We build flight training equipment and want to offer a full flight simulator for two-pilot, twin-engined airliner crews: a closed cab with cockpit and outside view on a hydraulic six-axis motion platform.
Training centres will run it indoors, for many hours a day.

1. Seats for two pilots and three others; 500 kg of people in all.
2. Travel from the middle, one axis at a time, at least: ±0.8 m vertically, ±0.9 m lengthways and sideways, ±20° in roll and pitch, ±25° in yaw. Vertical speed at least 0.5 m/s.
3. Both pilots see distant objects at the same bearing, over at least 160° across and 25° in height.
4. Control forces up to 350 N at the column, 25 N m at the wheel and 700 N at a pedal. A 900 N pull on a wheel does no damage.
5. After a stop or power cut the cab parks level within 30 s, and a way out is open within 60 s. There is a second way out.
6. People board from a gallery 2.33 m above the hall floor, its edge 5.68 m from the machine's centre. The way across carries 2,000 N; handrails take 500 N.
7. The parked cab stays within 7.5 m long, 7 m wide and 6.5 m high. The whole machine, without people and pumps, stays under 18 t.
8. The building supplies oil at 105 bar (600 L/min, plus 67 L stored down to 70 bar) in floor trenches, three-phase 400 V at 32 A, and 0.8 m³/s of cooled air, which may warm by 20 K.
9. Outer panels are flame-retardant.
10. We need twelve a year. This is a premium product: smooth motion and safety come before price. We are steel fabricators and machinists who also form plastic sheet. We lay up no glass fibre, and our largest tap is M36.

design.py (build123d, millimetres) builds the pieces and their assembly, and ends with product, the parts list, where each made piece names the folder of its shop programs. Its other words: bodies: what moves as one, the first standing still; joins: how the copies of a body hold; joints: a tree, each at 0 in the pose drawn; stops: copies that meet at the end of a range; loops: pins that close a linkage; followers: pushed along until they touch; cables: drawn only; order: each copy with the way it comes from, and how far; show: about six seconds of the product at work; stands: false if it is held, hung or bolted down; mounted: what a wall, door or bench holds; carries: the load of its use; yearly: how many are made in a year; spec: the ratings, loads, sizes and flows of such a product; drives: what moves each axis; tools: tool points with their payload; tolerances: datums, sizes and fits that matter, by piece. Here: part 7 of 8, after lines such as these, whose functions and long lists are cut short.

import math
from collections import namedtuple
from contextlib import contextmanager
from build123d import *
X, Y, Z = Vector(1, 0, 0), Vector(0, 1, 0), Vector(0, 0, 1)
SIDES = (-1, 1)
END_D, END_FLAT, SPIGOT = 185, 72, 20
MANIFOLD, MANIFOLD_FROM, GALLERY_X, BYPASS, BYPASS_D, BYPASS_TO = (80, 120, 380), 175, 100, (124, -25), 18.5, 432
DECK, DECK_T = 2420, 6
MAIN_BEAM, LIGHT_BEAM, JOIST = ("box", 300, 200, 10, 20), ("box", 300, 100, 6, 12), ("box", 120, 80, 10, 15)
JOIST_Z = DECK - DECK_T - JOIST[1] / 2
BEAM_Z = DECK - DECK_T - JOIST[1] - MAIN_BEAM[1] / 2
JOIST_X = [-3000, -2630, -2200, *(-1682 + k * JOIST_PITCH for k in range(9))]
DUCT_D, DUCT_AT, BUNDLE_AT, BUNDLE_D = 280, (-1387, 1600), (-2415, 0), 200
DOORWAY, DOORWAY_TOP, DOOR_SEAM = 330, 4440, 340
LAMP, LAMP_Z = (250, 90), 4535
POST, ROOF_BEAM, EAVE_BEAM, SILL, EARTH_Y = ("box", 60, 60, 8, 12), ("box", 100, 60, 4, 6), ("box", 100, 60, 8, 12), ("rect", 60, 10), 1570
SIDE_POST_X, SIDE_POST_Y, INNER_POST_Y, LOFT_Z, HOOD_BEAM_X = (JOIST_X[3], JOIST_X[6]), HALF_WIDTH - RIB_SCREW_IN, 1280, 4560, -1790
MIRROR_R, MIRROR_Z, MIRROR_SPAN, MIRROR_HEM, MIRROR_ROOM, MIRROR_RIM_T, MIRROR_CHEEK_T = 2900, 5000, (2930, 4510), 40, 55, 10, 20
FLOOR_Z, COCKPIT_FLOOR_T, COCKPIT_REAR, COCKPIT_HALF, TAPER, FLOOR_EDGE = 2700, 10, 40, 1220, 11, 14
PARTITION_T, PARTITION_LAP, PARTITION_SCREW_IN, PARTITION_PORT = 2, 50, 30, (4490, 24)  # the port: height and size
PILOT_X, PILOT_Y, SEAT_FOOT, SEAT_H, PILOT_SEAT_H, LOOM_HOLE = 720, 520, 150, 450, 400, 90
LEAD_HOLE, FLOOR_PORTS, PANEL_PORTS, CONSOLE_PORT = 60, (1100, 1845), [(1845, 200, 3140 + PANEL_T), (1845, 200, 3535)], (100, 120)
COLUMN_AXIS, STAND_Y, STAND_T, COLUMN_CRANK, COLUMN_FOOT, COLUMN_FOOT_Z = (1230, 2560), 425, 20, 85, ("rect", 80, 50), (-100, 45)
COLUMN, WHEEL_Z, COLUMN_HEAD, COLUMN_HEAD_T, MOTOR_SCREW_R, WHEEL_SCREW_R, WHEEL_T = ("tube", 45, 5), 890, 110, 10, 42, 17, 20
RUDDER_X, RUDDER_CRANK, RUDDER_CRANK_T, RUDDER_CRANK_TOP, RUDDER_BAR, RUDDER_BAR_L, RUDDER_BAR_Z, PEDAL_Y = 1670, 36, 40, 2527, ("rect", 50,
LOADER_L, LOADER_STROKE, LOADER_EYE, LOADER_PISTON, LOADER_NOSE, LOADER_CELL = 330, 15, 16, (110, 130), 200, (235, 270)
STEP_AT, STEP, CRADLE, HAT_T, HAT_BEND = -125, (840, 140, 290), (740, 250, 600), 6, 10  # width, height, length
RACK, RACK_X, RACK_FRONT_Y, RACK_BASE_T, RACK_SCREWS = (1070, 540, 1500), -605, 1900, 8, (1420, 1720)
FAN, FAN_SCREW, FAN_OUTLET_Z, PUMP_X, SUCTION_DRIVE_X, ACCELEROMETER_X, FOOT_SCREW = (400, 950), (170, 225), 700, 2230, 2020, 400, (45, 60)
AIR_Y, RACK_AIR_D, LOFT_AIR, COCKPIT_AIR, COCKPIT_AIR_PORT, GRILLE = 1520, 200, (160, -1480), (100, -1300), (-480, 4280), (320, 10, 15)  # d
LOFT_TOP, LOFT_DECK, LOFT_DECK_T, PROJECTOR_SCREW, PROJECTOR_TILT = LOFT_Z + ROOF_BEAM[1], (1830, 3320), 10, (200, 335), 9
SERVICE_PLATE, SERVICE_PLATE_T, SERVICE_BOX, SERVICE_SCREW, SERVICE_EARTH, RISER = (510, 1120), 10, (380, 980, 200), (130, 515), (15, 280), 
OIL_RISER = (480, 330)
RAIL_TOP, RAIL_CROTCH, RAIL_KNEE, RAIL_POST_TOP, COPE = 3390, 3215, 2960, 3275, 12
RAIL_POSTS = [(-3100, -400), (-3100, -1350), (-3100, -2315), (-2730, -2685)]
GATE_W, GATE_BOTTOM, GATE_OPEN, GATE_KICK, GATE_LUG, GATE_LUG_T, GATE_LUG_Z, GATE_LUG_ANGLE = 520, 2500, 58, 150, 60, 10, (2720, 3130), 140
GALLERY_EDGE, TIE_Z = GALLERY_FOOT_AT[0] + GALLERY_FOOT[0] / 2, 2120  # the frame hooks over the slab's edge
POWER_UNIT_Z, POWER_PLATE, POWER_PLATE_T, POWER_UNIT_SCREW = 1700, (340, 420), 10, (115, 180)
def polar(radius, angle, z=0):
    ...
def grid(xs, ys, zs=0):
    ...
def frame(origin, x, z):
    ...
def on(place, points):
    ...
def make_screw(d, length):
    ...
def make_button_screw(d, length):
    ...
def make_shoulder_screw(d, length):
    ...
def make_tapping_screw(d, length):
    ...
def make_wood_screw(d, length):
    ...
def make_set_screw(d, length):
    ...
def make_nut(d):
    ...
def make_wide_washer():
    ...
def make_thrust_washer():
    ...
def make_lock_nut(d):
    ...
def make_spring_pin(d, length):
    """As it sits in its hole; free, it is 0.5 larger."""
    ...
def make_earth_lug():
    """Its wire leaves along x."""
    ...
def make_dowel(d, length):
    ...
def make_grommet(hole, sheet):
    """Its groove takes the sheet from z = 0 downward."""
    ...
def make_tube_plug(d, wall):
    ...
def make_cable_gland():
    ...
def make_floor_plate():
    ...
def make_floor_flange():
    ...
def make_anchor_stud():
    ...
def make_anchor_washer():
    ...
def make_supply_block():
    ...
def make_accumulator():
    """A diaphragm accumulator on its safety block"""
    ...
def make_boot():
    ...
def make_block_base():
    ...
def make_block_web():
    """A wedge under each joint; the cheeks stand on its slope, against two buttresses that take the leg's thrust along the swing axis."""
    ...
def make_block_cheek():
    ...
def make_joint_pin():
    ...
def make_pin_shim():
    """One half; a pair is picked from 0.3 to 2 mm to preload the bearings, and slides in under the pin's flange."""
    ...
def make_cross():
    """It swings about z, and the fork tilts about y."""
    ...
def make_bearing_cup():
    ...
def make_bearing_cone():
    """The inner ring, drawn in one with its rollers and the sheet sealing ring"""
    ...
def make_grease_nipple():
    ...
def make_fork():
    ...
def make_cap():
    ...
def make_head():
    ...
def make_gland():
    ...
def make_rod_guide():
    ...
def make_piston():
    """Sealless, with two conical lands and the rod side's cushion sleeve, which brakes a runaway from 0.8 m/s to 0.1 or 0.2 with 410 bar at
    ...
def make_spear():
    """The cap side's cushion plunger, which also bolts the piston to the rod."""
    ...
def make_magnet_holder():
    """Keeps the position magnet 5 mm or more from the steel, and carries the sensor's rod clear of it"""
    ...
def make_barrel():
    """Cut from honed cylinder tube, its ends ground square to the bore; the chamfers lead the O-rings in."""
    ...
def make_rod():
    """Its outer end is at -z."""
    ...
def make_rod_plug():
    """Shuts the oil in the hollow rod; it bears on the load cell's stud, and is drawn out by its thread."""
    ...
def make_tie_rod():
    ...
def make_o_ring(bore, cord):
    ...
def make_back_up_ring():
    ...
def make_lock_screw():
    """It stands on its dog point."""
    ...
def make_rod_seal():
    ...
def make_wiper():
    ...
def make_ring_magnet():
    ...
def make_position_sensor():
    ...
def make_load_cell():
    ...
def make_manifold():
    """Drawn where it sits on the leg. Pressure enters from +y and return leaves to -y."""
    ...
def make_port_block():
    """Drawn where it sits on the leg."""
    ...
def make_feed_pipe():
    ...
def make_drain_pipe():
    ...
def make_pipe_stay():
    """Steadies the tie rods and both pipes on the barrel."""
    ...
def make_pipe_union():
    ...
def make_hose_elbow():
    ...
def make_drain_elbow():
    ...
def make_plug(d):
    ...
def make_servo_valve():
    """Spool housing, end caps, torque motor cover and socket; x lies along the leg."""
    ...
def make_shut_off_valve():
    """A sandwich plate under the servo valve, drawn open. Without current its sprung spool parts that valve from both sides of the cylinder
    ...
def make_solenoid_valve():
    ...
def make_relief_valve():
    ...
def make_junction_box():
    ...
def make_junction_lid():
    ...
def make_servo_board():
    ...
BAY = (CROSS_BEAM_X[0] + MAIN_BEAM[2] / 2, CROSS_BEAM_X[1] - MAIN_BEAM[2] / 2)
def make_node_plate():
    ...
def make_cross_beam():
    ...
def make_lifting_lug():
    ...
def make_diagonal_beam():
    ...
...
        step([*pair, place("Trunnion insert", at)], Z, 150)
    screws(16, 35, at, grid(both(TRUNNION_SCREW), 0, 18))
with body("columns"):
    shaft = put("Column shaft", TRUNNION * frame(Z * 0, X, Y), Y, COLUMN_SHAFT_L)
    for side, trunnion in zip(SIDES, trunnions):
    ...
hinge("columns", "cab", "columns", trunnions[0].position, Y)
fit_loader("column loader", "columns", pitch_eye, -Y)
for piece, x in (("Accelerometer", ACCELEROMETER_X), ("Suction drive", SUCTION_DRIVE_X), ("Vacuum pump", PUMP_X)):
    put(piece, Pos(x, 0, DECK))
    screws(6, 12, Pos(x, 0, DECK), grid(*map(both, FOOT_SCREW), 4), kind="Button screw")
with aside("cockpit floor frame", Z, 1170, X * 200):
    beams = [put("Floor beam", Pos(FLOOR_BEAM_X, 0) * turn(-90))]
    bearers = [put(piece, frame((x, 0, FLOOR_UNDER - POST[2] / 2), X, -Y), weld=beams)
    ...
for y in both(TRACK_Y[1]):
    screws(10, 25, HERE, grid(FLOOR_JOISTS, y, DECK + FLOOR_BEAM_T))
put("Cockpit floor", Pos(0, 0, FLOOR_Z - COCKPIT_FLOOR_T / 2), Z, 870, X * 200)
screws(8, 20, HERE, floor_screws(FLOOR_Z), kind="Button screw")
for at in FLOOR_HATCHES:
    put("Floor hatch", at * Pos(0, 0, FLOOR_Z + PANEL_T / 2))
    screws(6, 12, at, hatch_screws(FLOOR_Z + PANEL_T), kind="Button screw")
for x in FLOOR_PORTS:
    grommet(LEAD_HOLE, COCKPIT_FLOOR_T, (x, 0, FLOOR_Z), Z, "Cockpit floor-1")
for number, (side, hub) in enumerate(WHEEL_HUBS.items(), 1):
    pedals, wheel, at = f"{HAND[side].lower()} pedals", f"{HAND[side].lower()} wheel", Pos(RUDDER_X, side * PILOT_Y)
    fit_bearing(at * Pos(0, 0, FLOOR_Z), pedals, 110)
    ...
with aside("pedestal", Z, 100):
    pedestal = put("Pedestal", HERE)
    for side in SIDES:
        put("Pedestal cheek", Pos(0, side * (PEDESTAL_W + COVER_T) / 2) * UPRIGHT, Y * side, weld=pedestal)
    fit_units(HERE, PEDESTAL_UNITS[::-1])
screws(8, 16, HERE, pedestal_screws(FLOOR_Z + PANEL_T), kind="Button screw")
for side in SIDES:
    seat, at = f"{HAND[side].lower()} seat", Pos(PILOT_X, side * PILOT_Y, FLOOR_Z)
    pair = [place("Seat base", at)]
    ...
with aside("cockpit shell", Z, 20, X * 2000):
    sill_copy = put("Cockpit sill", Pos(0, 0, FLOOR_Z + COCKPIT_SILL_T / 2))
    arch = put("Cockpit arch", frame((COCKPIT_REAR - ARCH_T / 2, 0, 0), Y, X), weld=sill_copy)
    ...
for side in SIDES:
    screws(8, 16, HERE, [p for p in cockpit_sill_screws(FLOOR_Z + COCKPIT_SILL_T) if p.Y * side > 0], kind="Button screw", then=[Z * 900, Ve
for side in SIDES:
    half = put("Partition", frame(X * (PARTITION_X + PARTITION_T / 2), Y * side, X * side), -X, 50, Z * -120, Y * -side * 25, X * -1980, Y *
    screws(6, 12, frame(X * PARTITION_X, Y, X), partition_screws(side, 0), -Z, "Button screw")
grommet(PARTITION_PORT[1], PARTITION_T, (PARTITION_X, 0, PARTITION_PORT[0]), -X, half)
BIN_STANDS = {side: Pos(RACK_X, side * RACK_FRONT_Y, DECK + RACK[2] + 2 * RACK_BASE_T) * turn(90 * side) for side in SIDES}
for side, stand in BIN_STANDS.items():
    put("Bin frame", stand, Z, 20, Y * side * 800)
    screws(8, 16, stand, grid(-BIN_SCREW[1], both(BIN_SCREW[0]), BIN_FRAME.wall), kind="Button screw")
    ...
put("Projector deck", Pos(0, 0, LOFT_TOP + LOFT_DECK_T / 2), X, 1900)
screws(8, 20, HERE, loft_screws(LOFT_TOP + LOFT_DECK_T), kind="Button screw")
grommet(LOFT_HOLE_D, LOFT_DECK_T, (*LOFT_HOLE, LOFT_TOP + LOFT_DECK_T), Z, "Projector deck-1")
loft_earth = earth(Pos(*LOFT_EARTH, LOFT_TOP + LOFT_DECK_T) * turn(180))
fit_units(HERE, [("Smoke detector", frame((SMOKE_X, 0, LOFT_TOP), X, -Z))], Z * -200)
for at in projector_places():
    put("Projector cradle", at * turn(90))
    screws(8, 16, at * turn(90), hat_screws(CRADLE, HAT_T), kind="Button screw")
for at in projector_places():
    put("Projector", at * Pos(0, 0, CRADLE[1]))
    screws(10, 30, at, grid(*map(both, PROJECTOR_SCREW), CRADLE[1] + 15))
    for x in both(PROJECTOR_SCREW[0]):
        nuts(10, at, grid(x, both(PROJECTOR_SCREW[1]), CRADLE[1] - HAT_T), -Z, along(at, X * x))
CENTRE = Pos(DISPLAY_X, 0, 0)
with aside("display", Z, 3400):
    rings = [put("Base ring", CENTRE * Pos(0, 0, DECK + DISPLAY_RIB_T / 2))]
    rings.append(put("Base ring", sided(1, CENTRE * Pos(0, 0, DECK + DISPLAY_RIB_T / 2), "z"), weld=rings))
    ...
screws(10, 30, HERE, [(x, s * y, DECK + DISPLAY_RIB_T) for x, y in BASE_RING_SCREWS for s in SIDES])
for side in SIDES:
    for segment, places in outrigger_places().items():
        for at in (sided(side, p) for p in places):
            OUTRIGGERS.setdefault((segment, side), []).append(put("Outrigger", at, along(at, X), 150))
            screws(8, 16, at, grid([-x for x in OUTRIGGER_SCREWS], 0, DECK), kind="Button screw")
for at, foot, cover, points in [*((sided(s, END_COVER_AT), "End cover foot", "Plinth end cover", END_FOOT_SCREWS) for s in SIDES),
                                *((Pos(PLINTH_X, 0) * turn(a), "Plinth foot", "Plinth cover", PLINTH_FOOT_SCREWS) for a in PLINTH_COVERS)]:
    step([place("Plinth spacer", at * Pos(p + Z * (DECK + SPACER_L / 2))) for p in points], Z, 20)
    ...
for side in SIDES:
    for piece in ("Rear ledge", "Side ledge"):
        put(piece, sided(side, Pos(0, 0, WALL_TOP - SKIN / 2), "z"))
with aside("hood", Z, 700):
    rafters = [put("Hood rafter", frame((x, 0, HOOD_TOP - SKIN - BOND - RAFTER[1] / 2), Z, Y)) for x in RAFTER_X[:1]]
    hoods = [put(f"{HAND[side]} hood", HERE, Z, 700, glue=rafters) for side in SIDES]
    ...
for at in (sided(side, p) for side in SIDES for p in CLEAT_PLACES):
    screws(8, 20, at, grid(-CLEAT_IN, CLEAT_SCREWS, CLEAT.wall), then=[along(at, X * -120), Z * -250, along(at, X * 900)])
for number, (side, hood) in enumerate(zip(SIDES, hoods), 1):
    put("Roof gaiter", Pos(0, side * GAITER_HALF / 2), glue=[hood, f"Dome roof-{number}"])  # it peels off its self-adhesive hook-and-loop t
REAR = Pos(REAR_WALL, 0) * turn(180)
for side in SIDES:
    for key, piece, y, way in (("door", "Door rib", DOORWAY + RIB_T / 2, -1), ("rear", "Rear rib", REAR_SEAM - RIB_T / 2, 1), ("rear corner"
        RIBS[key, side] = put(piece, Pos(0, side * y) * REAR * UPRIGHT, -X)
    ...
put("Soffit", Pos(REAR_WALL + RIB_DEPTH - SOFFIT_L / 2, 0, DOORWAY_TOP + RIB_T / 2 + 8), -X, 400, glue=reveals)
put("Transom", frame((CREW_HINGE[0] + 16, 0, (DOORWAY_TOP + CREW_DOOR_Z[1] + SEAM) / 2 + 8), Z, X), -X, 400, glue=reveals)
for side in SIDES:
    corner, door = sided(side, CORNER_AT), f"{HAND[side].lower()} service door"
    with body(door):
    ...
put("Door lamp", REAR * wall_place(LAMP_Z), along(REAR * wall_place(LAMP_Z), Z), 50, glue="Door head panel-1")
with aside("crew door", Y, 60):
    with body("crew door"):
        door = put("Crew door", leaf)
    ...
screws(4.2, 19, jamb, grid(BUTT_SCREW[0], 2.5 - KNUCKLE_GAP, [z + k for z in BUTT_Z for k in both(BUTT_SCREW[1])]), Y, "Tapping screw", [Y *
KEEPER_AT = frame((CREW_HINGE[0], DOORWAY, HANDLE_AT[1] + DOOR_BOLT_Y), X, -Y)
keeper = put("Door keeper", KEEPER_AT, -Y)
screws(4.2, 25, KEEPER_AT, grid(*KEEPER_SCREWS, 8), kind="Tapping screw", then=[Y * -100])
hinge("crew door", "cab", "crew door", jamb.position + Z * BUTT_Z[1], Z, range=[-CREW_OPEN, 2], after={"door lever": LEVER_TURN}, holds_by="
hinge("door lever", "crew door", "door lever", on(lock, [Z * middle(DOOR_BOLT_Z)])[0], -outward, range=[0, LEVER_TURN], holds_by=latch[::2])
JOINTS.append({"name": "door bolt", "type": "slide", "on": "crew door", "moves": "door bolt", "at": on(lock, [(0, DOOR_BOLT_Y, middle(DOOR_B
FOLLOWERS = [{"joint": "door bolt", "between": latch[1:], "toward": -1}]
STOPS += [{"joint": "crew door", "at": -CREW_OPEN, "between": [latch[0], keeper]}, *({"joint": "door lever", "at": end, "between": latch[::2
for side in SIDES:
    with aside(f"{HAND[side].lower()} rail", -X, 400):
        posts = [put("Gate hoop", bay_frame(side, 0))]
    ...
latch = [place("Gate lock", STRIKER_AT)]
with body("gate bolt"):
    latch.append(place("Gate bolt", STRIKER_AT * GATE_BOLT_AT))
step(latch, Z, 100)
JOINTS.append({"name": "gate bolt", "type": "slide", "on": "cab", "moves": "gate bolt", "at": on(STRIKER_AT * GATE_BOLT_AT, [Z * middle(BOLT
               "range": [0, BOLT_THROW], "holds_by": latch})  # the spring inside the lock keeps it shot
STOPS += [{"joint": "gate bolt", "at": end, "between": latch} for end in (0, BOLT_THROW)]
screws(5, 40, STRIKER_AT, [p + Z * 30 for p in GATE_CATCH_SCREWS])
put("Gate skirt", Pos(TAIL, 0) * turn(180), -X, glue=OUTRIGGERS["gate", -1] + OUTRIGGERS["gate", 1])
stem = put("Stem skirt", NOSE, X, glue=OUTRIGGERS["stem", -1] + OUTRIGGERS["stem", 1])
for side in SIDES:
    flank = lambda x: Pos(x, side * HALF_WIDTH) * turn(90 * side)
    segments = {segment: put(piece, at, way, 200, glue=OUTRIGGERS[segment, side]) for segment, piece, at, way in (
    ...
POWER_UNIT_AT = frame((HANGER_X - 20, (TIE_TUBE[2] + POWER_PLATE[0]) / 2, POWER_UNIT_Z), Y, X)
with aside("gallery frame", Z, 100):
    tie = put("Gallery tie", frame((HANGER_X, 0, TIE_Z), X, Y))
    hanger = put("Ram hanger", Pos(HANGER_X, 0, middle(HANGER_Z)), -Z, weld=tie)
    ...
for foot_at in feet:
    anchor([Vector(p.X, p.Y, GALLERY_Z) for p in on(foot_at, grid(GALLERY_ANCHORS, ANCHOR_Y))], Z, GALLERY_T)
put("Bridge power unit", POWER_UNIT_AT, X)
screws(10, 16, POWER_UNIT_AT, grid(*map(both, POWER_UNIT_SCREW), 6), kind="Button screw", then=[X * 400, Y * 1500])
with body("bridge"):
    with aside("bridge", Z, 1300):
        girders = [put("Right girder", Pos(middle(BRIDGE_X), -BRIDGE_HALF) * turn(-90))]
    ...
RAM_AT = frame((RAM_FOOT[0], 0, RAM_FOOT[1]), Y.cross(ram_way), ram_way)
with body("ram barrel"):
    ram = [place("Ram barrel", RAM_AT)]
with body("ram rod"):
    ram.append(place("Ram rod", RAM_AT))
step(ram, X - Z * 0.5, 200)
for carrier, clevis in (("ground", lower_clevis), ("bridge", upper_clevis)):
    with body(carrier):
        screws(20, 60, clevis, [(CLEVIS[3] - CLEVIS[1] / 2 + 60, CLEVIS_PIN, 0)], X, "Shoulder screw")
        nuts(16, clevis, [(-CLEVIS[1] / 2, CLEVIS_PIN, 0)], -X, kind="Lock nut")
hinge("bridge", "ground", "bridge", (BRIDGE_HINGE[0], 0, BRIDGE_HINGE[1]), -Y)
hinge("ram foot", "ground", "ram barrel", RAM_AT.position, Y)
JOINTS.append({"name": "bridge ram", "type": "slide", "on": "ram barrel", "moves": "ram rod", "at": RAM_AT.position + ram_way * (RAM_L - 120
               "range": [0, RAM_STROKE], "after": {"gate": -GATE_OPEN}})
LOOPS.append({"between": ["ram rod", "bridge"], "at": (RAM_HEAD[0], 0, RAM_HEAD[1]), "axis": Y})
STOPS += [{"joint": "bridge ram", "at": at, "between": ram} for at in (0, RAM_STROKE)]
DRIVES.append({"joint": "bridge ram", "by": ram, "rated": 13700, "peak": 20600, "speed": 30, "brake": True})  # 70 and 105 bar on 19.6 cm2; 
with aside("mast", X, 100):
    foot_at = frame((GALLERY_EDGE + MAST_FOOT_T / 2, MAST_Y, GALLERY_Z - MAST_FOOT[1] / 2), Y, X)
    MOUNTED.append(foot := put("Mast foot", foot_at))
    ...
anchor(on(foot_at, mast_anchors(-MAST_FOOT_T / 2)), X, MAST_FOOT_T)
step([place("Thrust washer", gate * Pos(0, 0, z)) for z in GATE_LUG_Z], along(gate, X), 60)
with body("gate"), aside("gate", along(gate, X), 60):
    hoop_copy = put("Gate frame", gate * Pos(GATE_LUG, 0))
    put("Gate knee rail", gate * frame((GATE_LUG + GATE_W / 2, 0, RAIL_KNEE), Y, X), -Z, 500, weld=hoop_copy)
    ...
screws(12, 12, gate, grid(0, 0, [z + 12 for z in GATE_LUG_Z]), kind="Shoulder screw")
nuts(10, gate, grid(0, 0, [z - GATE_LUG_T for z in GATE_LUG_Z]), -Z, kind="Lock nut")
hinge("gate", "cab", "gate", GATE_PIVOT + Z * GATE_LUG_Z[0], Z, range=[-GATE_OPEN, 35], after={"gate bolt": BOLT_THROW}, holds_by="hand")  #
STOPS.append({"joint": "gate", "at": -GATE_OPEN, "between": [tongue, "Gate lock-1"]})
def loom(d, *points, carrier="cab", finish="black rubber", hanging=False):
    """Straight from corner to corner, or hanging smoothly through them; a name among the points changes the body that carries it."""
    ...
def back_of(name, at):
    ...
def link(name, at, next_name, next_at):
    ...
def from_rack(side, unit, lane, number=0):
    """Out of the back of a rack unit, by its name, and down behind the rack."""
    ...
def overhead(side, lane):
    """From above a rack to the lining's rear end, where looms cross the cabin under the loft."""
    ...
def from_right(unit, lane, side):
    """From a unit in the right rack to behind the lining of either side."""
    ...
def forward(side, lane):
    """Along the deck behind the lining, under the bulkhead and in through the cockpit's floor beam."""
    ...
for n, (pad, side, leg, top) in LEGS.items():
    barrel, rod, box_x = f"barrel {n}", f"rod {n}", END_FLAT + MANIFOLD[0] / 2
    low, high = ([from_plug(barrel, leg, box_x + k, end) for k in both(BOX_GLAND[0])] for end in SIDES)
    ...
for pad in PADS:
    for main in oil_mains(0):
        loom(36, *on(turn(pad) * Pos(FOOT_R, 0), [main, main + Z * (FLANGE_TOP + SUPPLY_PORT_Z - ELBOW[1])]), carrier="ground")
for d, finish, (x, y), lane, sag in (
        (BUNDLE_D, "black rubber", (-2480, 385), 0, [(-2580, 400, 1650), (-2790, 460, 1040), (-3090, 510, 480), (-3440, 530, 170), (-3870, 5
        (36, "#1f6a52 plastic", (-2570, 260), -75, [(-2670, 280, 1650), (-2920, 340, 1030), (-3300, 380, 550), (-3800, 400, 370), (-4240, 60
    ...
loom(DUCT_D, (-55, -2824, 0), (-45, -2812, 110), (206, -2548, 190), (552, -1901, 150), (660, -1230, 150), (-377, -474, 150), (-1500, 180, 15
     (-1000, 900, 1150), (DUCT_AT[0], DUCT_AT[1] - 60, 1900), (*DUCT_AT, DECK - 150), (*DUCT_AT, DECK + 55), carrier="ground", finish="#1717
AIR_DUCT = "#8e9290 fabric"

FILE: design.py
for side in SIDES:
    y, low = side * LOOM_Y, DECK + 45
    riser = [(RISER[0], side * RISER[1], z) for z in (SERVICE_AT.position.Z, DECK + 20)]
    incoming = from_rack(side, "Mains unit" if side < 0 else "Symbol generator", -2)  # 400 V and the stop chain on the right, bus and video on the left
    loom(40, *riser, (RISER[0] + 20, side * 620, DECK + 150), (-2250, side * 1150, low + 10), (-1900, y, low), (-1600, y, low), (-1300, y - side * 30, low), (-1100, y - side * 30, low), *incoming[::-1])
    for k, unit in enumerate(RACK_UNITS[side]):
        number = RACK_UNITS[side][:k].count(unit)
        if unit != "Mains unit":
            loom(10, *from_right("Mains unit", k, side), *from_rack(side, unit, 14, number)[::-1])  # 230 V
        if k:
            before = RACK_UNITS[side][k - 1]
            loom(8, *from_rack(side, before, 16, RACK_UNITS[side][:k - 1].count(before)), *from_rack(side, unit, 15, number)[::-1])  # bus and video
    loom(10, *from_right("Mains unit", 6, side), (-1120, side * (LOOM_Y - 30), 2800), (DUCT_AT[0] + 100, y - side * 20, 2700), (DUCT_AT[0] + 80, side * (DUCT_AT[1] - FAN[0] / 2), 2700))
    bins = [back_of("Card bin", BIN_STANDS[side] * at) for _, at in BINS]
    from_bins = lambda x: [bins[0] + X * x, (RACK_X + x, y - side * 20, bins[0].Z - 30), (RACK_X + x, y - side * 40, 3800)]
    loom(20, *from_rack(side, "Power supply", 2), *from_bins(-160)[::-1])
    loom(12, *from_rack(side, "Symbol generator", 2, 1), *from_bins(-110)[::-1])
    for lower, upper in zip(bins, bins[1:]):
        loom(12, lower + Z * 20, lower + Vector(0, -side * 45, 30), upper + Vector(0, -side * 45, -30), upper - Z * 20)
    under_floor = [*from_bins(180), (-380, y - side * 40, low + 10), (-60, y, low + 10), (300, y, low + 10), (FLOOR_BEAM_X, side * 1100, LOOM_Z),
                   (FLOOR_BEAM_X, side * 680, LOOM_Z), (1040, side * 590, 2605), (1090, side * 200, 2540)]
    if side < 0:
        loom(30, *under_floor, (1100, 0, 2630), back_of(*PEDESTAL_UNITS[3]))
    else:
        loom(30, *under_floor, (1300, 80, 2480), (1720, 0, 2500), (1845, 0, 2640), (1845, 0, 2760), (1845, 200, 3050), (1845, 200, 3240), (1750, 85, 3240))
    to_nose = lambda x, lane: [*from_bins(x), (RACK_X + x, y - side * 40, 2600), *forward(side, lane)]
    tiller = TILLERS[side > 0]
    loom(6, *to_nose(140, 7)[:-2], (700, side * 1200, 2800), *on(tiller[1], [Z * -120]), back_of(*tiller))
    toes = [pedal * TOE for pedal in PLACES["Pedal"] if pedal.position.Y * side > 0]
    for toe in toes:
        loom(5, *to_nose(120, 6), (800, side * 120, 2500), (1720, side * 40, 2540), (FLOOR_PORTS[1], side * 21, 2640), (FLOOR_PORTS[1], side * 21, 2740), (1790, side * PILOT_Y, 2800),
             f"{HAND[side].lower()} pedals", (RUDDER_X + 40, side * PILOT_Y, 2830), *on(toe, [(0, PEDAL_W / 2 + 25, -40), (0, PEDAL_W / 2 + 25, 9), (0, PEDAL_W / 2, 9)]))
    speakers = [back_of("Speaker", frame((x, side * 1247, z), X, Y * -side)) for _, x, z in LINING_UNITS[:2]]
    for lane, speaker in enumerate(speakers, 8):
        loom(8, *from_right("Sound amplifier", lane, side), (speaker.X + 100 * (2 * lane - 17), y + side * 5, 4040), (speaker.X, y, speaker.Z), speaker)
    loom(8, *from_rack(side, "Power supply", 5)[:2], (-600, side * 1330, 3900), (-760, side * 1340, 4380), back_of("Cabin lamp", frame((-800, side * 1247, 4430), X, Y * -side)))
    column = TRUNNION * Pos(0, side * PILOT_Y)
    loom(8, *from_rack(-1, "Loader controller", 6 + side), *forward(-1, side > 0),
         (1020, side * 420, 2600), (1120, side * 440, 2650), *grid(COLUMN_AXIS[0], side * (PILOT_Y - 50), (2650, FLOOR_Z + 70)), "columns", *on(column, [(34, 0, 340), (34, 0, WHEEL_Z - 120), (50, 0, WHEEL_Z - 50)]))
    spigot = lambda x: ("cab", HERE, (x, side * AIR_Y, DECK + FAN[1] + 40), Z)
    cable(LOFT_AIR[0], spigot(LOFT_AIR[1]), ("cab", HERE, (LOFT_AIR[1], side * AIR_Y, LOFT_TOP + 40), Z), ("cab", HERE, (-1380, side * 1250, 5200), Vector(0.35, -side, 0.6)), finish=AIR_DUCT)
    cable(COCKPIT_AIR[0], spigot(COCKPIT_AIR[1]), *(("cab", HERE, (x, side * across, z), way) for x, across, z, way in (
        (COCKPIT_AIR[1], AIR_Y, 3900, Z), (-850, 1600, COCKPIT_AIR_PORT[1], X), (COCKPIT_AIR_PORT[0], 1250, COCKPIT_AIR_PORT[1], Y * -side),
        (COCKPIT_AIR_PORT[0], 850, COCKPIT_AIR_PORT[1], Y * -side), (20, 360, 4230, X), (140, 360, 4230, X))), finish=AIR_DUCT)
loom(8, *from_right("Symbol generator", 10, 1), *from_rack(1, "Symbol generator", 10)[::-1])  # bus and video between the racks
to_valve = middle(LOADER_PISTON) - LOADER_L
for lane, (barrel, valve) in enumerate((("column loader barrel", pitch_eye + Vector(to_valve, 30, 60)),
                                        *((f"{HAND[s].lower()} pedal loader barrel", rudder_eyes[s] + Vector(to_valve, 55, 30)) for s in SIDES))):
    last = [valve + Vector(-370, 160, 45), valve + Vector(-90, 70, 45), barrel, valve + Vector(0, 40, 35), valve] if lane else [valve + Vector(-250, 160, 50), barrel, valve + Y * 40, valve]
    loom(8, *from_rack(-1, "Loader controller", 9 + lane), *forward(-1, 2 + lane), *last)
    across, up, _ = polar(11, 120 * lane)
    under_deck = [(x, across, BEAM_Z + up) for x in (BUNDLE_AT[0] + SERVICE_BOX[0] / 2, BAY[0] + 150)] + [(x, 22 * (lane - 1), JOIST_Z - JOIST[1] / 2 - 12) for x in (JOIST_X[4], JOIST_X[6])]
    loom(18, *under_deck, *((OIL_RISER[0] + 2 * up, 2 * across - OIL_RISER[1], z) for z in (JOIST_Z - JOIST[1] / 2, DECK + 120)), *last)  # twin hose, under the deck and outside the cabin
for units in (MAIN_UNITS[:5], MAIN_UNITS[2::3], [STANDBY_UNIT, MAIN_UNITS[5], GEAR_UNIT], PEDESTAL_UNITS[1:4], PEDESTAL_UNITS[4:], OVERHEAD_UNITS):
    for (name, at), (next_name, next_at) in zip(units, units[1:]):
        link(name, at, next_name, next_at)
loom(8, (1260, 0, 2900), (1450, -92, 2900), back_of(*PEDESTAL_UNITS[4]))
loom(12, (1780, 85, 3400), (1845, 200, 3420), (1845, 200, 3555), (1780, 180, 3565), (1670, 150, 3575))
loom(16, *to_nose(90, 8)[:-2], (500, 1220, 2800), (600, 1150, 3590), (500, 965, 4165), (420, 610, 4465), *grid((200, -50), 0, PARTITION_PORT[0]), (-50, 0, 4300), (220, 0, 4320), (300, 0, 4395))
stop_button, lower_monitor, upper_monitor = ((name, DESK * at) for name, at in CONSOLE_UNITS)
to_desk = [Vector(LINING_PORT[0], y, LINING_PORT[1]) for y in (1310, 1200, 920)]
loom(14, *from_rack(1, "Power supply", 7), *to_desk, (-400, 800, 3000), back_of(*lower_monitor))
loom(8, *from_rack(1, "Symbol generator", 7), *(p + X * 14 for p in to_desk), (-380, 800, 3000), (-360, 700, 3500), back_of(*upper_monitor))
link(*lower_monitor, *upper_monitor)
for lane, at in enumerate(projector_places()):
    x, case = LOFT_HOLE[0] + 34 * (lane - 1), at * Pos(0, 0, CRADLE[1] + 140) * Rot(0, PROJECTOR_TILT, 0)
    round_the_back = [(-1330 + 34 * lane, 600, LOFT_TOP + 90), (-1330, -700, LOFT_TOP + 90)][:2 - lane]
    loom(28, *from_rack(1, "Projector drive", 12, lane)[:2], (-1000, 1320, 3800), (x, 1320, 3900), (x, LOFT_HOLE[1], LOFT_Z - 60), (x, LOFT_HOLE[1], LOFT_TOP + 90), *round_the_back,
         *on(case, [(-680, 60, 120), (-440, 0, 120)]))
loom(6, *from_rack(1, "Power supply", 10)[:2], *overhead(1, -1), (-2100, 100, LAMP_Z), on(REAR * wall_place(LAMP_Z), [Z * -40])[0])

# The stop chain on board: each contact has its own lead to the safety relay in the mains unit; the gate's joins the riser in the service box
loom(6, *from_rack(-1, "Mains unit", 8), *forward(-1, 5), (1000, -100, 2560), *((FLOOR_PORTS[0] - 21, 0, z) for z in (2630, 2750)), (760, 0, 2800), back_of(*PEDESTAL_UNITS[0]))
loom(6, *from_right("Mains unit", 7, 1), *(p - X * 14 for p in to_desk), *on(DESK, [(20, 200, 590), (-250, 220, 590)]), back_of(*stop_button))
loom(6, *from_right("Mains unit", 11, 1)[:-1], *((LOFT_HOLE[0], LOFT_HOLE[1] - 35, z) for z in (4020, LOFT_Z, LOFT_TOP + 40)), (SMOKE_X, 120, LOFT_TOP + 70), (SMOKE_X, 0, LOFT_TOP + 30))
loom(6, *from_right("Mains unit", 12, 1)[:-3], (-2100, DOORWAY - 16, 4400), *on(KEEPER_AT, [(130, 0, 16), (81, 0, 16)]))
gate_post = Vector(RAIL_POSTS[0][0], -50 - RAIL_POSTS[0][1])
loom(6, (BUNDLE_AT[0] - SERVICE_BOX[0] / 2, 350, 2240), (-3062, 350, 2282), gate_post + Z * (DECK - 60), gate_post + Z * (DECK + 40), gate_post + Vector(26, 45, DECK + 120), gate_post + Vector(26, 45, RAIL_KNEE - 60),
     on(STRIKER_AT, [(34, -STRIKER_L, 15)])[0], on(STRIKER_AT, [(12, -STRIKER_L, 15)])[0])
suction, depth = (CENTRE * Pos(p + Z * RIM_Z[0]) for p in (SUCTION_PORT, DEPTH_PORT))
loom(25, (PUMP_X + 105, 110, DECK + 120), (PUMP_X + 130, 220, DECK + 120), *on(suction, [(-90, 0, -190), (0, 0, -60), (0, 0, MIRROR_RIM_T)]))
loom(8, *from_rack(-1, "Mains unit", 9), *forward(-1, 8)[:2], (1500, -1150, DECK + 20), (SUCTION_DRIVE_X, -800, DECK + 20), *grid(SUCTION_DRIVE_X - 20, (-150, -42), DECK + 60))
loom(8, *grid(SUCTION_DRIVE_X + 20, (-42, -130), DECK + 120), *grid(PUMP_X - 60, (-130, -48), DECK + 120))
loom(6, *grid(SUCTION_DRIVE_X, (42, 380), DECK + 60), *on(depth, [(-120, 20, -200), (0, 0, -70), (0, 0, -14)]))
loom(6, *to_nose(40, 2), (ACCELEROMETER_X, 150, DECK + 40), (ACCELEROMETER_X, 42, DECK + 35))

# Protective earth, 10 mm2, from the service box's earth bar; the mains units have theirs in their cords
EARTH_WIRE = "#7ca02c plastic"
loom(6, *platform_earth, (RISER[0], RISER[1] - 32, platform_earth[1].Z), (RISER[0], RISER[1] - 32, SERVICE_AT.position.Z), finish=EARTH_WIRE)
for side in SIDES:
    riser = [*((RISER[0], side * (RISER[1] + 32), z) for z in (SERVICE_AT.position.Z, DECK + 30)), (RISER[0] - 20, side * 800, DECK + 30), (-2280, side * 1330, DECK + 20)]
    loom(6, *riser, (-1900, side * EARTH_Y, DECK + 12), *FRAME_EARTHS[side][::-1], finish=EARTH_WIRE)
    loom(6, *riser, (-1000, side * (LOOM_Y - 15), DECK + 16), *RACK_EARTHS[side][::-1], finish=EARTH_WIRE)
loom(6, *riser, (LOFT_HOLE[0] + 40, LOOM_Y + 25, DECK + 24), (LOFT_HOLE[0] + 40, LOFT_HOLE[1], 3900), *((LOFT_HOLE[0], LOFT_EARTH[1], z) for z in (LOFT_Z - 60, LOFT_TOP + 40)), *loft_earth[::-1],
     finish=EARTH_WIRE)
for y in (-14, 0, 14):  # two hoses and the end switches' lead
    cable(10, ("ram barrel", RAM_AT, (70, y, 130), X), ("ground", POWER_UNIT_AT, (-150, -130, 340 - y), X), ("ground", POWER_UNIT_AT, (-70 - y, -10, 160), -Z))
loom(14, *on(POWER_UNIT_AT, [(125, -10, 80), (240, -10, 80)]), (GALLERY_EDGE, POWER_UNIT_AT.position.Y + 240, POWER_UNIT_Z - 10), carrier="ground")

if __name__ == "__main__":
    assembly = Compound(children=[
        *copies("Floor plate", make_floor_plate()),  # Floor plate
        *copies("Anchor stud", make_anchor_stud()),  # Anchor stud
        *copies("Floor flange", make_floor_flange()),  # Floor flange
        *copies("Anchor washer", make_anchor_washer()),  # Anchor washer
        *copies("Nut M30", make_nut(30)),  # Nut M30
        *copies("Dowel 16x50", make_dowel(16, 50)),  # Dowel 16x50
        *copies("Block base", make_block_base()),  # Block base
        *copies("Block web", make_block_web()),  # Block web
        *copies("Block cheek", make_block_cheek()),  # Block cheek
        *copies("Screw M24x55", make_screw(24, 55)),  # Screw M24x55
        *copies("Supply block", make_supply_block()),  # Supply block
        *copies("Screw M10x150", make_screw(10, 150)),  # Screw M10x150
        *copies("Pipe union", make_pipe_union()),  # Pipe union
        *copies("Hose elbow", make_hose_elbow()),  # Hose elbow
        *copies("Cap", make_cap()),  # Cap
        *copies("O-ring 101x5", make_o_ring(101, 5)),  # O-ring 101x5
        *copies("Position sensor", make_position_sensor()),  # Position sensor
        *copies("Cable gland", make_cable_gland()),  # Cable gland
        *copies("Fork", make_fork()),  # Fork
        *copies("Screw M12x60", make_screw(12, 60)),  # Screw M12x60
        *copies("Barrel", make_barrel()),  # Barrel
        *copies("Pipe stay", make_pipe_stay()),  # Pipe stay
        *copies("Set screw M8x30", make_set_screw(8, 30)),  # Set screw M8x30
        *copies("Rod", make_rod()),  # Rod
        *copies("Rod plug", make_rod_plug()),  # Rod plug
        *copies("Back-up ring", make_back_up_ring()),  # Back-up ring
        *copies("Dowel 8x24", make_dowel(8, 24)),  # Dowel 8x24
        *copies("Dowel 8x80", make_dowel(8, 80)),  # Dowel 8x80
        *copies("Lock screw", make_lock_screw()),  # Lock screw
        *copies("O-ring 20x3", make_o_ring(20, 3)),  # O-ring 20x3
        *copies("Piston", make_piston()),  # Piston
        *copies("Spear", make_spear()),  # Spear
        *copies("Magnet holder", make_magnet_holder()),  # Magnet holder
        *copies("Ring magnet", make_ring_magnet()),  # Ring magnet
        *copies("Head", make_head()),  # Head
        *copies("Rod guide", make_rod_guide()),  # Rod guide
        *copies("O-ring 101x3", make_o_ring(101, 3)),  # O-ring 101x3
        *copies("Gland", make_gland()),  # Gland

        *copies("Rod seal", make_rod_seal()),  # Rod seal
        *copies("Wiper", make_wiper()),  # Wiper
        *copies("Drain elbow", make_drain_elbow()),  # Drain elbow
        *copies("Tie rod", make_tie_rod()),  # Tie rod
        *copies("Nut M16", make_nut(16)),  # Nut M16
        *copies("Drain pipe", make_drain_pipe()),  # Drain pipe
        *copies("Load cell", make_load_cell()),  # Load cell
        *copies("Manifold", make_manifold()),  # Manifold
        *copies("Plug M27", make_plug(27)),  # Plug M27
        *copies("Plug M20", make_plug(20)),  # Plug M20
        *copies("Plug M14", make_plug(14)),  # Plug M14
        *copies("Feed pipe", make_feed_pipe()),  # Feed pipe
        *copies("Port block", make_port_block()),  # Port block
        *copies("O-ring 26x3", make_o_ring(26, 3)),  # O-ring 26x3
        *copies("Screw M10x100", make_screw(10, 100)),  # Screw M10x100
        *copies("Screw M10x75", make_screw(10, 75)),  # Screw M10x75
        *copies("Relief valve", make_relief_valve()),  # Relief valve
        *copies("Rod relief valve", make_relief_valve()),  # Rod relief valve
        *copies("Shut-off valve", make_shut_off_valve()),  # Shut-off valve
        *copies("Abort valve", make_solenoid_valve()),  # Abort valve
        *copies("Retract valve", make_solenoid_valve()),  # Retract valve
        *copies("Servo valve", make_servo_valve()),  # Servo valve
        *copies("Screw M10x140", make_screw(10, 140)),  # Screw M10x140
        *copies("Junction box", make_junction_box()),  # Junction box
        *copies("Button screw M5x12", make_button_screw(5, 12)),  # Button screw M5x12
        *copies("Servo board", make_servo_board()),  # Servo board
        *copies("Screw M3x8", make_screw(3, 8)),  # Screw M3x8
        *copies("Junction lid", make_junction_lid()),  # Junction lid
        *copies("Screw M4x12", make_screw(4, 12)),  # Screw M4x12
        *copies("Cross", make_cross()),  # Cross
        *copies("Grease nipple", make_grease_nipple()),  # Grease nipple
        *copies("Bearing cup", make_bearing_cup()),  # Bearing cup
        *copies("Bearing cone", make_bearing_cone()),  # Bearing cone
        *copies("Pin shim", make_pin_shim()),  # Pin shim
        *copies("Joint pin", make_joint_pin()),  # Joint pin
        *copies("Screw M8x25", make_screw(8, 25)),  # Screw M8x25
        *copies("Accumulator", make_accumulator()),  # Accumulator
        *copies("Boot", make_boot()),  # Boot
        *copies("Cross beam", make_cross_beam()),  # Cross beam
        *copies("Diagonal beam", make_diagonal_beam()),  # Diagonal beam
        *copies("Node plate", make_node_plate()),  # Node plate
        *copies("Side beam", make_side_beam()),  # Side beam
        *copies("Lifting lug", make_lifting_lug()),  # Lifting lug
        *copies("Tail beam", make_tail_beam()),  # Tail beam
        *copies("Nose beam", make_nose_beam()),  # Nose beam
        *copies("Wing beam", make_wing_beam()),  # Wing beam
        *copies("Tail joist", make_tail_joist()),  # Tail joist
        *copies("Walkway joist", make_walkway_joist()),  # Walkway joist
        *copies("Joist", make_joist()),  # Joist
        *copies("Column joist", make_column_joist()),  # Column joist
        *copies("Pedal joist", make_pedal_joist()),  # Pedal joist
        *copies("Mirror joist", make_mirror_joist()),  # Mirror joist
        *copies("Nose joist", make_nose_joist()),  # Nose joist
        *copies("Service plate", make_service_plate()),  # Service plate
        *copies("Earth lug", make_earth_lug()),  # Earth lug
        *copies("Grommet 50x10", make_grommet(50, 10)),  # Grommet 50x10
        *copies("Walkway deck", make_walkway_deck()),  # Walkway deck
        *copies("Cabin deck", make_cabin_deck()),  # Cabin deck
        *copies("Cockpit deck", make_cockpit_deck()),  # Cockpit deck
        *copies("Nose deck", make_nose_deck()),  # Nose deck
        *copies("Grommet 90x6", make_grommet(90, 6)),  # Grommet 90x6
        *copies("Grommet 20x6", make_grommet(20, 6)),  # Grommet 20x6
        *copies("Button screw M10x16", make_button_screw(10, 16)),  # Button screw M10x16
        *copies("Service box", make_service_box()),  # Service box
        *copies("Escape ladder", make_escape_ladder()),  # Escape ladder
        *copies("Step", make_step()),  # Step
        *copies("Button screw M6x12", make_button_screw(6, 12)),  # Button screw M6x12
        *copies("Seat track", make_seat_track()),  # Seat track
        *copies("Console base", make_console_base()),  # Console base
        *copies("Console cheek", make_console_cheek()),  # Console cheek
        *copies("Console face", make_console_face()),  # Console face
        *copies("Console back", make_console_back()),  # Console back
        *copies("Grommet 60x3", make_grommet(60, 3)),  # Grommet 60x3
        *copies("Stop button", make_stop_button()),  # Stop button
        *copies("Screw M4x10", make_screw(4, 10)),  # Screw M4x10
        *copies("Monitor", make_monitor()),  # Monitor
        *copies("Screw M8x20", make_screw(8, 20)),  # Screw M8x20
        *copies("Seat", make_seat()),  # Seat
        *copies("Rack front", make_rack_front()),  # Rack front
        *copies("Rack bar", make_rack_bar()),  # Rack bar
        *copies("Rack base", make_rack_base()),  # Rack base
        *copies("Screw M10x25", make_screw(10, 25)),  # Screw M10x25
        *copies("Screw M6x8", make_screw(6, 8)),  # Screw M6x8
        *copies("Mains unit", make_mains_unit()),  # Mains unit
        *copies("Screw M6x12", make_screw(6, 12)),  # Screw M6x12
        *copies("Power supply", make_power_supply()),  # Power supply
        *copies("Symbol generator", make_symbol_generator()),  # Symbol generator
        *copies("Loader controller", make_loader_controller()),  # Loader controller
        *copies("Sound amplifier", make_sound_amplifier()),  # Sound amplifier
        *copies("Exhaust fan", make_exhaust_fan()),  # Exhaust fan
        *copies("Projector drive", make_projector_drive()),  # Projector drive
        *copies("Fan unit", make_fan_unit()),  # Fan unit
        *copies("Hood beam", make_hood_beam()),  # Hood beam
        *copies("Roof tie", make_roof_tie()),  # Roof tie
        *copies("Rear roof beam", make_rear_roof_beam()),  # Rear roof beam
        *copies("Wall post", make_wall_post()),  # Wall post
        *copies("Rear sill", make_rear_sill()),  # Rear sill
        *copies("Eave beam", make_eave_beam()),  # Eave beam
        *copies("Loft beam", make_loft_beam()),  # Loft beam
        *copies("Loft bearer", make_loft_bearer()),  # Loft bearer
        *copies("Inner post", make_inner_post()),  # Inner post
        *copies("Side sill", make_side_sill()),  # Side sill
        *copies("Bulkhead", make_bulkhead()),  # Bulkhead
        *copies("Screw M10x30", make_screw(10, 30)),  # Screw M10x30
        *copies("Lining", make_lining()),  # Lining
        *copies("Grommet 60x4", make_grommet(60, 4)),  # Grommet 60x4
        *copies("Speaker", make_speaker()),  # Speaker
        *copies("Cabin lamp", make_cabin_lamp()),  # Cabin lamp
        *copies("Control bed", make_control_bed()),  # Control bed
        *copies("Loader lug", make_loader_lug()),  # Loader lug
        *copies("Shaft stand", make_shaft_stand()),  # Shaft stand
        *copies("Loader post", make_loader_post()),  # Loader post
        *copies("Bearing housing", make_bearing_housing()),  # Bearing housing
        *copies("Bearing insert", make_bearing_insert()),  # Bearing insert
        *copies("Rudder shaft", make_rudder_shaft()),  # Rudder shaft
        *copies("Rudder crank", make_rudder_crank()),  # Rudder crank
        *copies("Set screw M6x8", make_set_screw(6, 8)),  # Set screw M6x8
        *copies("Loader barrel", make_loader_barrel()),  # Loader barrel
        *copies("Loader rod", make_loader_rod()),  # Loader rod
        *copies("Shoulder screw 12x40", make_shoulder_screw(12, 40)),  # Shoulder screw 12x40
        *copies("Column shaft", make_column_shaft()),  # Column shaft
        *copies("Trunnion housing", make_trunnion_housing()),  # Trunnion housing
        *copies("Trunnion insert", make_trunnion_insert()),  # Trunnion insert
        *copies("Screw M16x35", make_screw(16, 35)),  # Screw M16x35
        *copies("Set screw M10x10", make_set_screw(10, 10)),  # Set screw M10x10
        *copies("Column guard", make_column_guard()),  # Column guard
        *copies("Column foot", make_column_foot()),  # Column foot
        *copies("Column", make_column()),  # Column
        *copies("Column head", make_column_head()),  # Column head
        *copies("Spring pin 12x80", make_spring_pin(12, 80)),  # Spring pin 12x80
        *copies("Accelerometer", make_accelerometer()),  # Accelerometer
        *copies("Vacuum pump", make_vacuum_pump()),  # Vacuum pump
        *copies("Suction drive", make_suction_drive()),  # Suction drive
        *copies("Floor beam", make_floor_beam()),  # Floor beam
        *copies("Long floor bearer", make_long_floor_bearer()),  # Long floor bearer
        *copies("Short floor bearer", make_short_floor_bearer()),  # Short floor bearer
        *copies("Cockpit floor", make_cockpit_floor()),  # Cockpit floor
        *copies("Button screw M8x20", make_button_screw(8, 20)),  # Button screw M8x20
        *copies("Floor hatch", make_floor_hatch()),  # Floor hatch
        *copies("Grommet 60x10", make_grommet(60, 10)),  # Grommet 60x10
        *copies("Rudder bar", make_rudder_bar()),  # Rudder bar
        *copies("Pedal", make_pedal()),  # Pedal
        *copies("Toe brake", make_toe_brake()),  # Toe brake
        *copies("Screw M6x20", make_screw(6, 20)),  # Screw M6x20
        *copies("Spring pin 12x50", make_spring_pin(12, 50)),  # Spring pin 12x50
        *copies("Wheel motor", make_wheel_motor()),  # Wheel motor
        *copies("Wheel rotor", make_wheel_rotor()),  # Wheel rotor
        *copies("Control wheel", make_control_wheel()),  # Control wheel
        *copies("Wheel grip", make_wheel_grip()),  # Wheel grip
        *copies("Screw M5x30", make_screw(5, 30)),  # Screw M5x30
        *copies("Pedestal", make_pedestal()),  # Pedestal
        *copies("Pedestal cheek", make_pedestal_cheek()),  # Pedestal cheek
        *copies("Flight computer", make_flight_computer()),  # Flight computer
        *copies("Throttle unit", make_throttle_unit()),  # Throttle unit
        *copies("Quadrant lever", make_quadrant_lever()),  # Quadrant lever
        *copies("Thrust lever", make_thrust_lever()),  # Thrust lever
        *copies("Radio panel", make_radio_panel()),  # Radio panel
        *copies("Seat base", make_seat_base()),  # Seat base
        *copies("Pilot seat", make_pilot_seat()),  # Pilot seat
        *copies("Cockpit sill", make_cockpit_sill()),  # Cockpit sill
        *copies("Cockpit arch", make_cockpit_arch()),  # Cockpit arch
        *copies("Partition", make_partition()),  # Partition
        *copies("Grommet 24x2", make_grommet(24, 2)),  # Grommet 24x2
        *copies("Cockpit nose", make_cockpit_nose()),  # Cockpit nose
        *copies("Main panel", make_main_panel()),  # Main panel
        *copies("Glareshield", make_glareshield()),  # Glareshield
        *copies("Windshield frame", make_windshield_frame()),  # Windshield frame
        *copies("Front brow", make_front_brow()),  # Front brow
        *copies("Cockpit roof", make_cockpit_roof()),  # Cockpit roof
        *copies("Overhead panel", make_overhead_panel()),  # Overhead panel
        *copies("Cockpit side", make_cockpit_side()),  # Cockpit side
        *copies("Side window frame", make_side_window_frame()),  # Side window frame
        *copies("Side brow", make_side_brow()),  # Side brow
        *copies("Flight display", make_flight_display()),  # Flight display
        *copies("Standby display", make_standby_display()),  # Standby display
        *copies("Gear lever unit", make_gear_lever_unit()),  # Gear lever unit
        *copies("Gear lever", make_gear_lever()),  # Gear lever
        *copies("Mode panel", make_mode_panel()),  # Mode panel
        *copies("Overhead module", make_overhead_module()),  # Overhead module
        *copies("Tiller unit", make_tiller_unit()),  # Tiller unit
        *copies("Tiller", make_tiller()),  # Tiller
        *copies("Aft pane", make_aft_pane()),  # Aft pane
        *copies("Button screw M4x10", make_button_screw(4, 10)),  # Button screw M4x10
        *copies("Side pane", make_side_pane()),  # Side pane
        *copies("Windshield", make_windshield()),  # Windshield
        *copies("Button screw M8x16", make_button_screw(8, 16)),  # Button screw M8x16
        *copies("Bin frame", make_bin_frame()),  # Bin frame
        *copies("Card bin", make_card_bin()),  # Card bin
        *copies("Interface card", make_interface_card()),  # Interface card
        *copies("Bin cover", make_bin_cover()),  # Bin cover
        *copies("Screw M6x16", make_screw(6, 16)),  # Screw M6x16
        *copies("Projector deck", make_projector_deck()),  # Projector deck
        *copies("Grommet 120x10", make_grommet(120, 10)),  # Grommet 120x10
        *copies("Smoke detector", make_smoke_detector()),  # Smoke detector
        *copies("Projector cradle", make_projector_cradle()),  # Projector cradle
        *copies("Projector", make_projector()),  # Projector
        *copies("Nut M10", make_nut(10)),  # Nut M10
        *copies("Base ring", make_base_ring()),  # Base ring
        *copies("Display rib", make_display_rib()),  # Display rib
        *copies("Lower mirror rim", make_lower_mirror_rim()),  # Lower mirror rim
        *copies("Upper mirror rim", make_upper_mirror_rim()),  # Upper mirror rim
        *copies("Suction rim", make_suction_rim()),  # Suction rim
        *copies("Mirror cheek", make_mirror_cheek()),  # Mirror cheek
        *copies("Shell rib cap", make_shell_rib_cap()),  # Shell rib cap
        *copies("Dome rib cap", make_dome_rib_cap()),  # Dome rib cap
        *copies("End rib", make_end_rib()),  # End rib
        *copies("Dome spar", make_dome_spar()),  # Dome spar
        *copies("Dome ridge", make_dome_ridge()),  # Dome ridge
        *copies("Screen ring", make_screen_ring()),  # Screen ring
        *copies("Depth sensor", make_depth_sensor()),  # Depth sensor
        *copies("Vacuum breaker", make_vacuum_breaker()),  # Vacuum breaker
        *copies("Bleed filter", make_bleed_filter()),  # Bleed filter
        *copies("Shell gore", make_shell_gore()),  # Shell gore
        *copies("Dome gore", make_dome_gore()),  # Dome gore
        *copies("Mirror film", make_mirror_film()),  # Mirror film
        *copies("Screen gore", make_screen_gore()),  # Screen gore
        *copies("Shell tail", make_shell_tail()),  # Shell tail
        *copies("Dome tail", make_dome_tail()),  # Dome tail
        *copies("Dome roof", make_dome_roof()),  # Dome roof
        *copies("Lower end plate", make_lower_end_plate()),  # Lower end plate
        *copies("Upper end plate", make_upper_end_plate()),  # Upper end plate
        *copies("Band end", make_band_end()),  # Band end
        *copies("Gaiter", make_gaiter()),  # Gaiter
        *copies("Roof gaiter", make_roof_gaiter()),  # Roof gaiter
        *copies("Light seal", make_light_seal()),  # Light seal
        *copies("Side band", make_side_band()),  # Side band
        *copies("Nose band", make_nose_band()),  # Nose band
        *copies("Outrigger", make_outrigger()),  # Outrigger
        *copies("Plinth spacer", make_plinth_spacer()),  # Plinth spacer
        *copies("End cover foot", make_end_cover_foot()),  # End cover foot
        *copies("Screw M6x40", make_screw(6, 40)),  # Screw M6x40
        *copies("Plinth end cover", make_plinth_end_cover()),  # Plinth end cover
        *copies("Plinth foot", make_plinth_foot()),  # Plinth foot
        *copies("Plinth cover", make_plinth_cover()),  # Plinth cover
        *copies("Rear ledge", make_rear_ledge()),  # Rear ledge
        *copies("Side ledge", make_side_ledge()),  # Side ledge
        *copies("Hood rafter", make_hood_rafter()),  # Hood rafter
        *copies("Right hood", make_right_hood()),  # Right hood
        *copies("Left hood", make_left_hood()),  # Left hood
        *copies("Hood cleat", make_hood_cleat()),  # Hood cleat
        *copies("Door rib", make_door_rib()),  # Door rib
        *copies("Rear rib", make_rear_rib()),  # Rear rib
        *copies("Wide washer", make_wide_washer()),  # Wide washer
        *copies("Button screw M8x30", make_button_screw(8, 30)),  # Button screw M8x30
        *copies("Screw M8x50", make_screw(8, 50)),  # Screw M8x50
        *copies("Side rib", make_side_rib()),  # Side rib
        *copies("Hinge bracket", make_hinge_bracket()),  # Hinge bracket
        *copies("Soffit", make_soffit()),  # Soffit
        *copies("Transom", make_transom()),  # Transom
        *copies("Lower door arm", make_lower_door_arm()),  # Lower door arm
        *copies("Upper door arm", make_upper_door_arm()),  # Upper door arm
        *copies("Thrust washer", make_thrust_washer()),  # Thrust washer
        *copies("Shoulder screw 12x12", make_shoulder_screw(12, 12)),  # Shoulder screw 12x12
        *copies("Lock nut M10", make_lock_nut(10)),  # Lock nut M10
        *copies("Right service door", make_right_service_door()),  # Right service door
        *copies("Slam latch", make_slam_latch()),  # Slam latch
        *copies("Latch bolt", make_latch_bolt()),  # Latch bolt
        *copies("Right corner panel", make_right_corner_panel()),  # Right corner panel
        *copies("Corner top panel", make_corner_top_panel()),  # Corner top panel
        *copies("Latch keeper", make_latch_keeper()),  # Latch keeper
        *copies("Rear stringer", make_rear_stringer()),  # Rear stringer
        *copies("Kick panel", make_kick_panel()),  # Kick panel
        *copies("Hatch panel", make_hatch_panel()),  # Hatch panel
        *copies("Rear panel", make_rear_panel()),  # Rear panel
        *copies("Paddle latch", make_paddle_latch()),  # Paddle latch
        *copies("Door head panel", make_door_head_panel()),  # Door head panel
        *copies("Wide top panel", make_wide_top_panel()),  # Wide top panel
        *copies("Side stringer", make_side_stringer()),  # Side stringer
        *copies("Low side panel", make_low_side_panel()),  # Low side panel
        *copies("Side panel", make_side_panel()),  # Side panel
        *copies("Side top panel", make_side_top_panel()),  # Side top panel
        *copies("Left service door", make_left_service_door()),  # Left service door
        *copies("Left corner panel", make_left_corner_panel()),  # Left corner panel
        *copies("Upper panel", make_upper_panel()),  # Upper panel
        *copies("Top panel", make_top_panel()),  # Top panel
        *copies("Door lamp", make_door_lamp()),  # Door lamp
        *copies("Crew door", make_crew_door()),  # Crew door
        *copies("Escape gasket", make_escape_gasket()),  # Escape gasket
        *copies("Escape panel", make_escape_panel()),  # Escape panel
        *copies("Door lock", make_door_lock()),  # Door lock
        *copies("Door bolt", make_door_bolt()),  # Door bolt
        *copies("Inner lever", make_inner_lever()),  # Inner lever
        *copies("Wood screw 4x45", make_wood_screw(4, 45)),  # Wood screw 4x45
        *copies("Lock cylinder", make_lock_cylinder()),  # Lock cylinder
        *copies("Lever rose", make_lever_rose()),  # Lever rose
        *copies("Wood screw 4x25", make_wood_screw(4, 25)),  # Wood screw 4x25
        *copies("Lever handle", make_lever_handle()),  # Lever handle
        *copies("Hinge frame leaf", make_hinge_frame_leaf()),  # Hinge frame leaf
        *copies("Hinge door leaf", make_hinge_door_leaf()),  # Hinge door leaf
        *copies("Tapping screw 4.2x19", make_tapping_screw(4.2, 19)),  # Tapping screw 4.2x19
        *copies("Door keeper", make_door_keeper()),  # Door keeper
        *copies("Tapping screw 4.2x25", make_tapping_screw(4.2, 25)),  # Tapping screw 4.2x25
        *copies("Gate hoop", make_gate_hoop()),  # Gate hoop
        *copies("First knee rail", make_first_knee_rail()),  # First knee rail
        *copies("Rail post", make_rail_post()),  # Rail post
        *copies("Rear knee rail", make_rear_knee_rail()),  # Rear knee rail
        *copies("Rear hoop", make_rear_hoop()),  # Rear hoop
        *copies("Corner knee rail", make_corner_knee_rail()),  # Corner knee rail
        *copies("Corner hoop", make_corner_hoop()),  # Corner hoop
        *copies("Wall knee rail", make_wall_knee_rail()),  # Wall knee rail
        *copies("Wall rail", make_wall_rail()),  # Wall rail
        *copies("Rail socket", make_rail_socket()),  # Rail socket
        *copies("Rail foot", make_rail_foot()),  # Rail foot
        *copies("Post lug", make_post_lug()),  # Post lug
        *copies("Tube plug 45x3", make_tube_plug(45, 3)),  # Tube plug 45x3
        *copies("Button screw M10x40", make_button_screw(10, 40)),  # Button screw M10x40
        *copies("Gate striker", make_gate_striker()),  # Gate striker
        *copies("Gate lock", make_gate_lock()),  # Gate lock
        *copies("Gate bolt", make_latch_bolt()),  # Gate bolt
        *copies("Screw M5x40", make_screw(5, 40)),  # Screw M5x40
        *copies("Gate skirt", make_gate_skirt()),  # Gate skirt
        *copies("Stem skirt", make_stem_skirt()),  # Stem skirt
        *copies("Rear skirt", make_rear_skirt()),  # Rear skirt
        *copies("Corner skirt", make_corner_skirt()),  # Corner skirt
        *copies("Short skirt", make_short_skirt()),  # Short skirt
        *copies("Long skirt", make_long_skirt()),  # Long skirt
        *copies("Right shoulder skirt", make_right_shoulder_skirt()),  # Right shoulder skirt
        *copies("Bow skirt", make_bow_skirt()),  # Bow skirt
        *copies("Plaque", make_plaque()),  # Plaque
        *copies("Walkway rim", make_walkway_rim()),  # Walkway rim
        *copies("Side rim", make_side_rim()),  # Side rim
        *copies("Nose rim", make_nose_rim()),  # Nose rim
        *copies("Left shoulder skirt", make_left_shoulder_skirt()),  # Left shoulder skirt
        *copies("Gallery tie", make_gallery_tie()),  # Gallery tie
        *copies("Ram hanger", make_ram_hanger()),  # Ram hanger
        *copies("Ram clevis", make_ram_clevis()),  # Ram clevis
        *copies("Power unit plate", make_power_unit_plate()),  # Power unit plate
        *copies("Hinge gusset", make_hinge_gusset()),  # Hinge gusset
        *copies("Gallery foot", make_gallery_foot()),  # Gallery foot
        *copies("Gallery post", make_gallery_post()),  # Gallery post
        *copies("Stub rail", make_stub_rail()),  # Stub rail
        *copies("Tube plug 40x3", make_tube_plug(40, 3)),  # Tube plug 40x3
        *copies("Hinge bush", make_hinge_bush()),  # Hinge bush
        *copies("Gallery anchor", make_gallery_anchor()),  # Gallery anchor
        *copies("Bridge power unit", make_bridge_power_unit()),  # Bridge power unit
        *copies("Right girder", make_right_girder()),  # Right girder
        *copies("Bridge tube", make_bridge_tube()),  # Bridge tube
        *copies("Hinge bar", make_hinge_bar()),  # Hinge bar
        *copies("Bridge deck", make_bridge_deck()),  # Bridge deck
        *copies("Left girder", make_left_girder()),  # Left girder
        *copies("Post block", make_post_block()),  # Post block
        *copies("Bridge post", make_bridge_post()),  # Bridge post
        *copies("Middle bridge knee", make_middle_bridge_knee()),  # Middle bridge knee
        *copies("Front bridge knee", make_front_bridge_knee()),  # Front bridge knee
        *copies("Rear bridge knee", make_rear_bridge_knee()),  # Rear bridge knee
        *copies("Post strap", make_post_strap()),  # Post strap
        *copies("Bridge rail", make_bridge_rail()),  # Bridge rail
        *copies("Tube plug 26.9x2.6", make_tube_plug(26.9, 2.6)),  # Tube plug 26.9x2.6
        *copies("Shoulder screw 20x16", make_shoulder_screw(20, 16)),  # Shoulder screw 20x16
        *copies("Ram barrel", make_ram_barrel()),  # Ram barrel
        *copies("Ram rod", make_ram_rod()),  # Ram rod
        *copies("Shoulder screw 20x60", make_shoulder_screw(20, 60)),  # Shoulder screw 20x60
        *copies("Lock nut M16", make_lock_nut(16)),  # Lock nut M16
        *copies("Mast foot", make_mast_foot()),  # Mast foot
        *copies("Mast", make_mast()),  # Mast
        *copies("Saddle cheek", make_saddle_cheek()),  # Saddle cheek
        *copies("Saddle", make_saddle()),  # Saddle
        *copies("Gate frame", make_gate_frame()),  # Gate frame
        *copies("Gate knee rail", make_gate_knee_rail()),  # Gate knee rail
        *copies("Kick plate", make_kick_plate()),  # Kick plate
        *copies("Gate lug", make_gate_lug()),  # Gate lug
        *copies("Gate tongue", make_gate_tongue()),  # Gate tongue
    ])

for name, entry in PIECES.items():
    if "bought" not in entry:
        entry["folder"] = name.lower().replace(" ", "_")

CLEARED = {"gate": -GATE_OPEN, "bridge ram": RAM_STROKE}  # the interlock frees the legs only then
for joint in JOINTS:
    if joint["type"] == "turn-slide":
        joint["after"] = CLEARED


def legs(*lengths):
    return {f"leg {n}.slide": length for n, length in enumerate(lengths, 1)}


def controls(pitch, roll, yaw):
    return {"column loader": pitch, "right wheel": roll, "left wheel": roll, "right pedal loader": yaw, "left pedal loader": -yaw}


def oil_way(start, end):
    """In the first leg."""
    return {"of": "oil", "bar": 105, **dict(zip(("in", "out"), on(LEGS[1][2], (start, end))))}


VALVE_FACE = END_FLAT + MANIFOLD[0]
product = {
    "name": "Full flight simulator on a hydraulic hexapod",
    "yearly": 12,
    "pieces": PIECES,
    "bodies": BODIES,
    "joins": JOINS,
    "joints": JOINTS,
    "loops": LOOPS,
    "stops": STOPS,
    "followers": FOLLOWERS,
    "drives": DRIVES,
    "tools": [{"on": "Cockpit floor-1", "at": [COCKPIT_REAR + 60, 0, FLOOR_Z], "payload_kg": 500}],
    # Oil, 105 bar: the pump room, which is left out like the cabinets, has pumps for 600 L/min and, behind their check valve, six 50 L accumulators charged to 60 bar.
    #   These give 67 L down to 70 bar; a heave through the whole stroke at 600 mm/s takes 87 L, 25 of them from the pumps. The 4 L accumulator on each pad only damps its main.
    #   Mains under each pad, a pressure, a return and a drain hose to each leg; the bundle's three hoses feed the control loaders.
    # 24 V 16 A from the motion cabinet, which has a battery: one trunk to each leg's servo board, with the command, both feedback signals and the stop chain. The board drives the servo valve
    #   (8 mA), the abort and retract valves (0.85 A each) and the shut-off valve (0.33 A) through one lead, and feeds the position sensor (0.1 A) and the load cell (0.04 A) through a lead each.
    # 400 V 32 A from the power cabinet: by bundle, service box and right riser to the mains unit, which has a 230 V circuit for each rack unit, each fan and the suction drive.
    #   That reads the depth sensor and sets the blower's speed, so that about 6 mbar keep the film on its sphere (35 MPa). The vacuum breaker allows 14 mbar at most; the film yields at 17.
    # 24 V 20 A and 28 V 40 A from the power supply in each rack: lamps, instructor's desk and the card bins above it, and from their interface cards the panels, displays,
    #   levers, tillers, toe brakes and sensors. Bus and video come up the left riser and run from unit to unit. The amplifier feeds four speakers, each projector drive its projector.
    # 48 V 12 A from the loader controller: both wheel motors; a lead to each of the three loaders carries valve current, position and force.
    # Stop chain, 24 V: both stop buttons, the bolt contacts of door and gate, the smoke detector and the ram's upper end switch, through the safety relay and the bundle to the servo boards.
    #   When it opens or the power fails, the pumps stop and the motion cabinet ramps the legs to a halt in 0.2 s (0.3 g). The relay's delayed contacts then drop each leg's three solenoids:
    #   the shut-off valve parts the servo valve from the cylinder, wherever its spool stands, and the other two fall open: stored oil goes to the rod side, and the cap side
    #   drains at 40 L/min. All legs are so pulled in at 70 mm/s, loaded or not, and the cab is level and down within 22 s, on 41 L at most. The pump room dumps its pressure after 60 s.
    #   Should a valve shut at full speed, the relief valves hold the cap side to 140 bar and the rod side to 115 bar, a pull of 51 kN.
    # 400 V 2 A from the power cabinet: the bridge's own power unit, which needs neither the pump room nor a closed chain. It lifts once gate and door are latched.
    #   30 s after a stop or a power cut its lowering valve falls open, and its accumulator (0.6 L) brings the bridge down. Its hand pump and the ladder under the gate back that up.
    # Cooled air, 0.8 m3/s, comes up the duct to the left fan: 0.36 to the rack, 0.25 to the projectors, 0.11 to the cockpit and 0.08 through the cabin's grille at 1.7 m/s.
    #   The right fan draws as much through the same four ways on its side, 16 K warmer, and blows it down into the hall.
    # What ends in a pad or at the gallery runs on in the building's trenches, and has its grip there
    "cables": CABLES,
    "order": BENCHES[0],
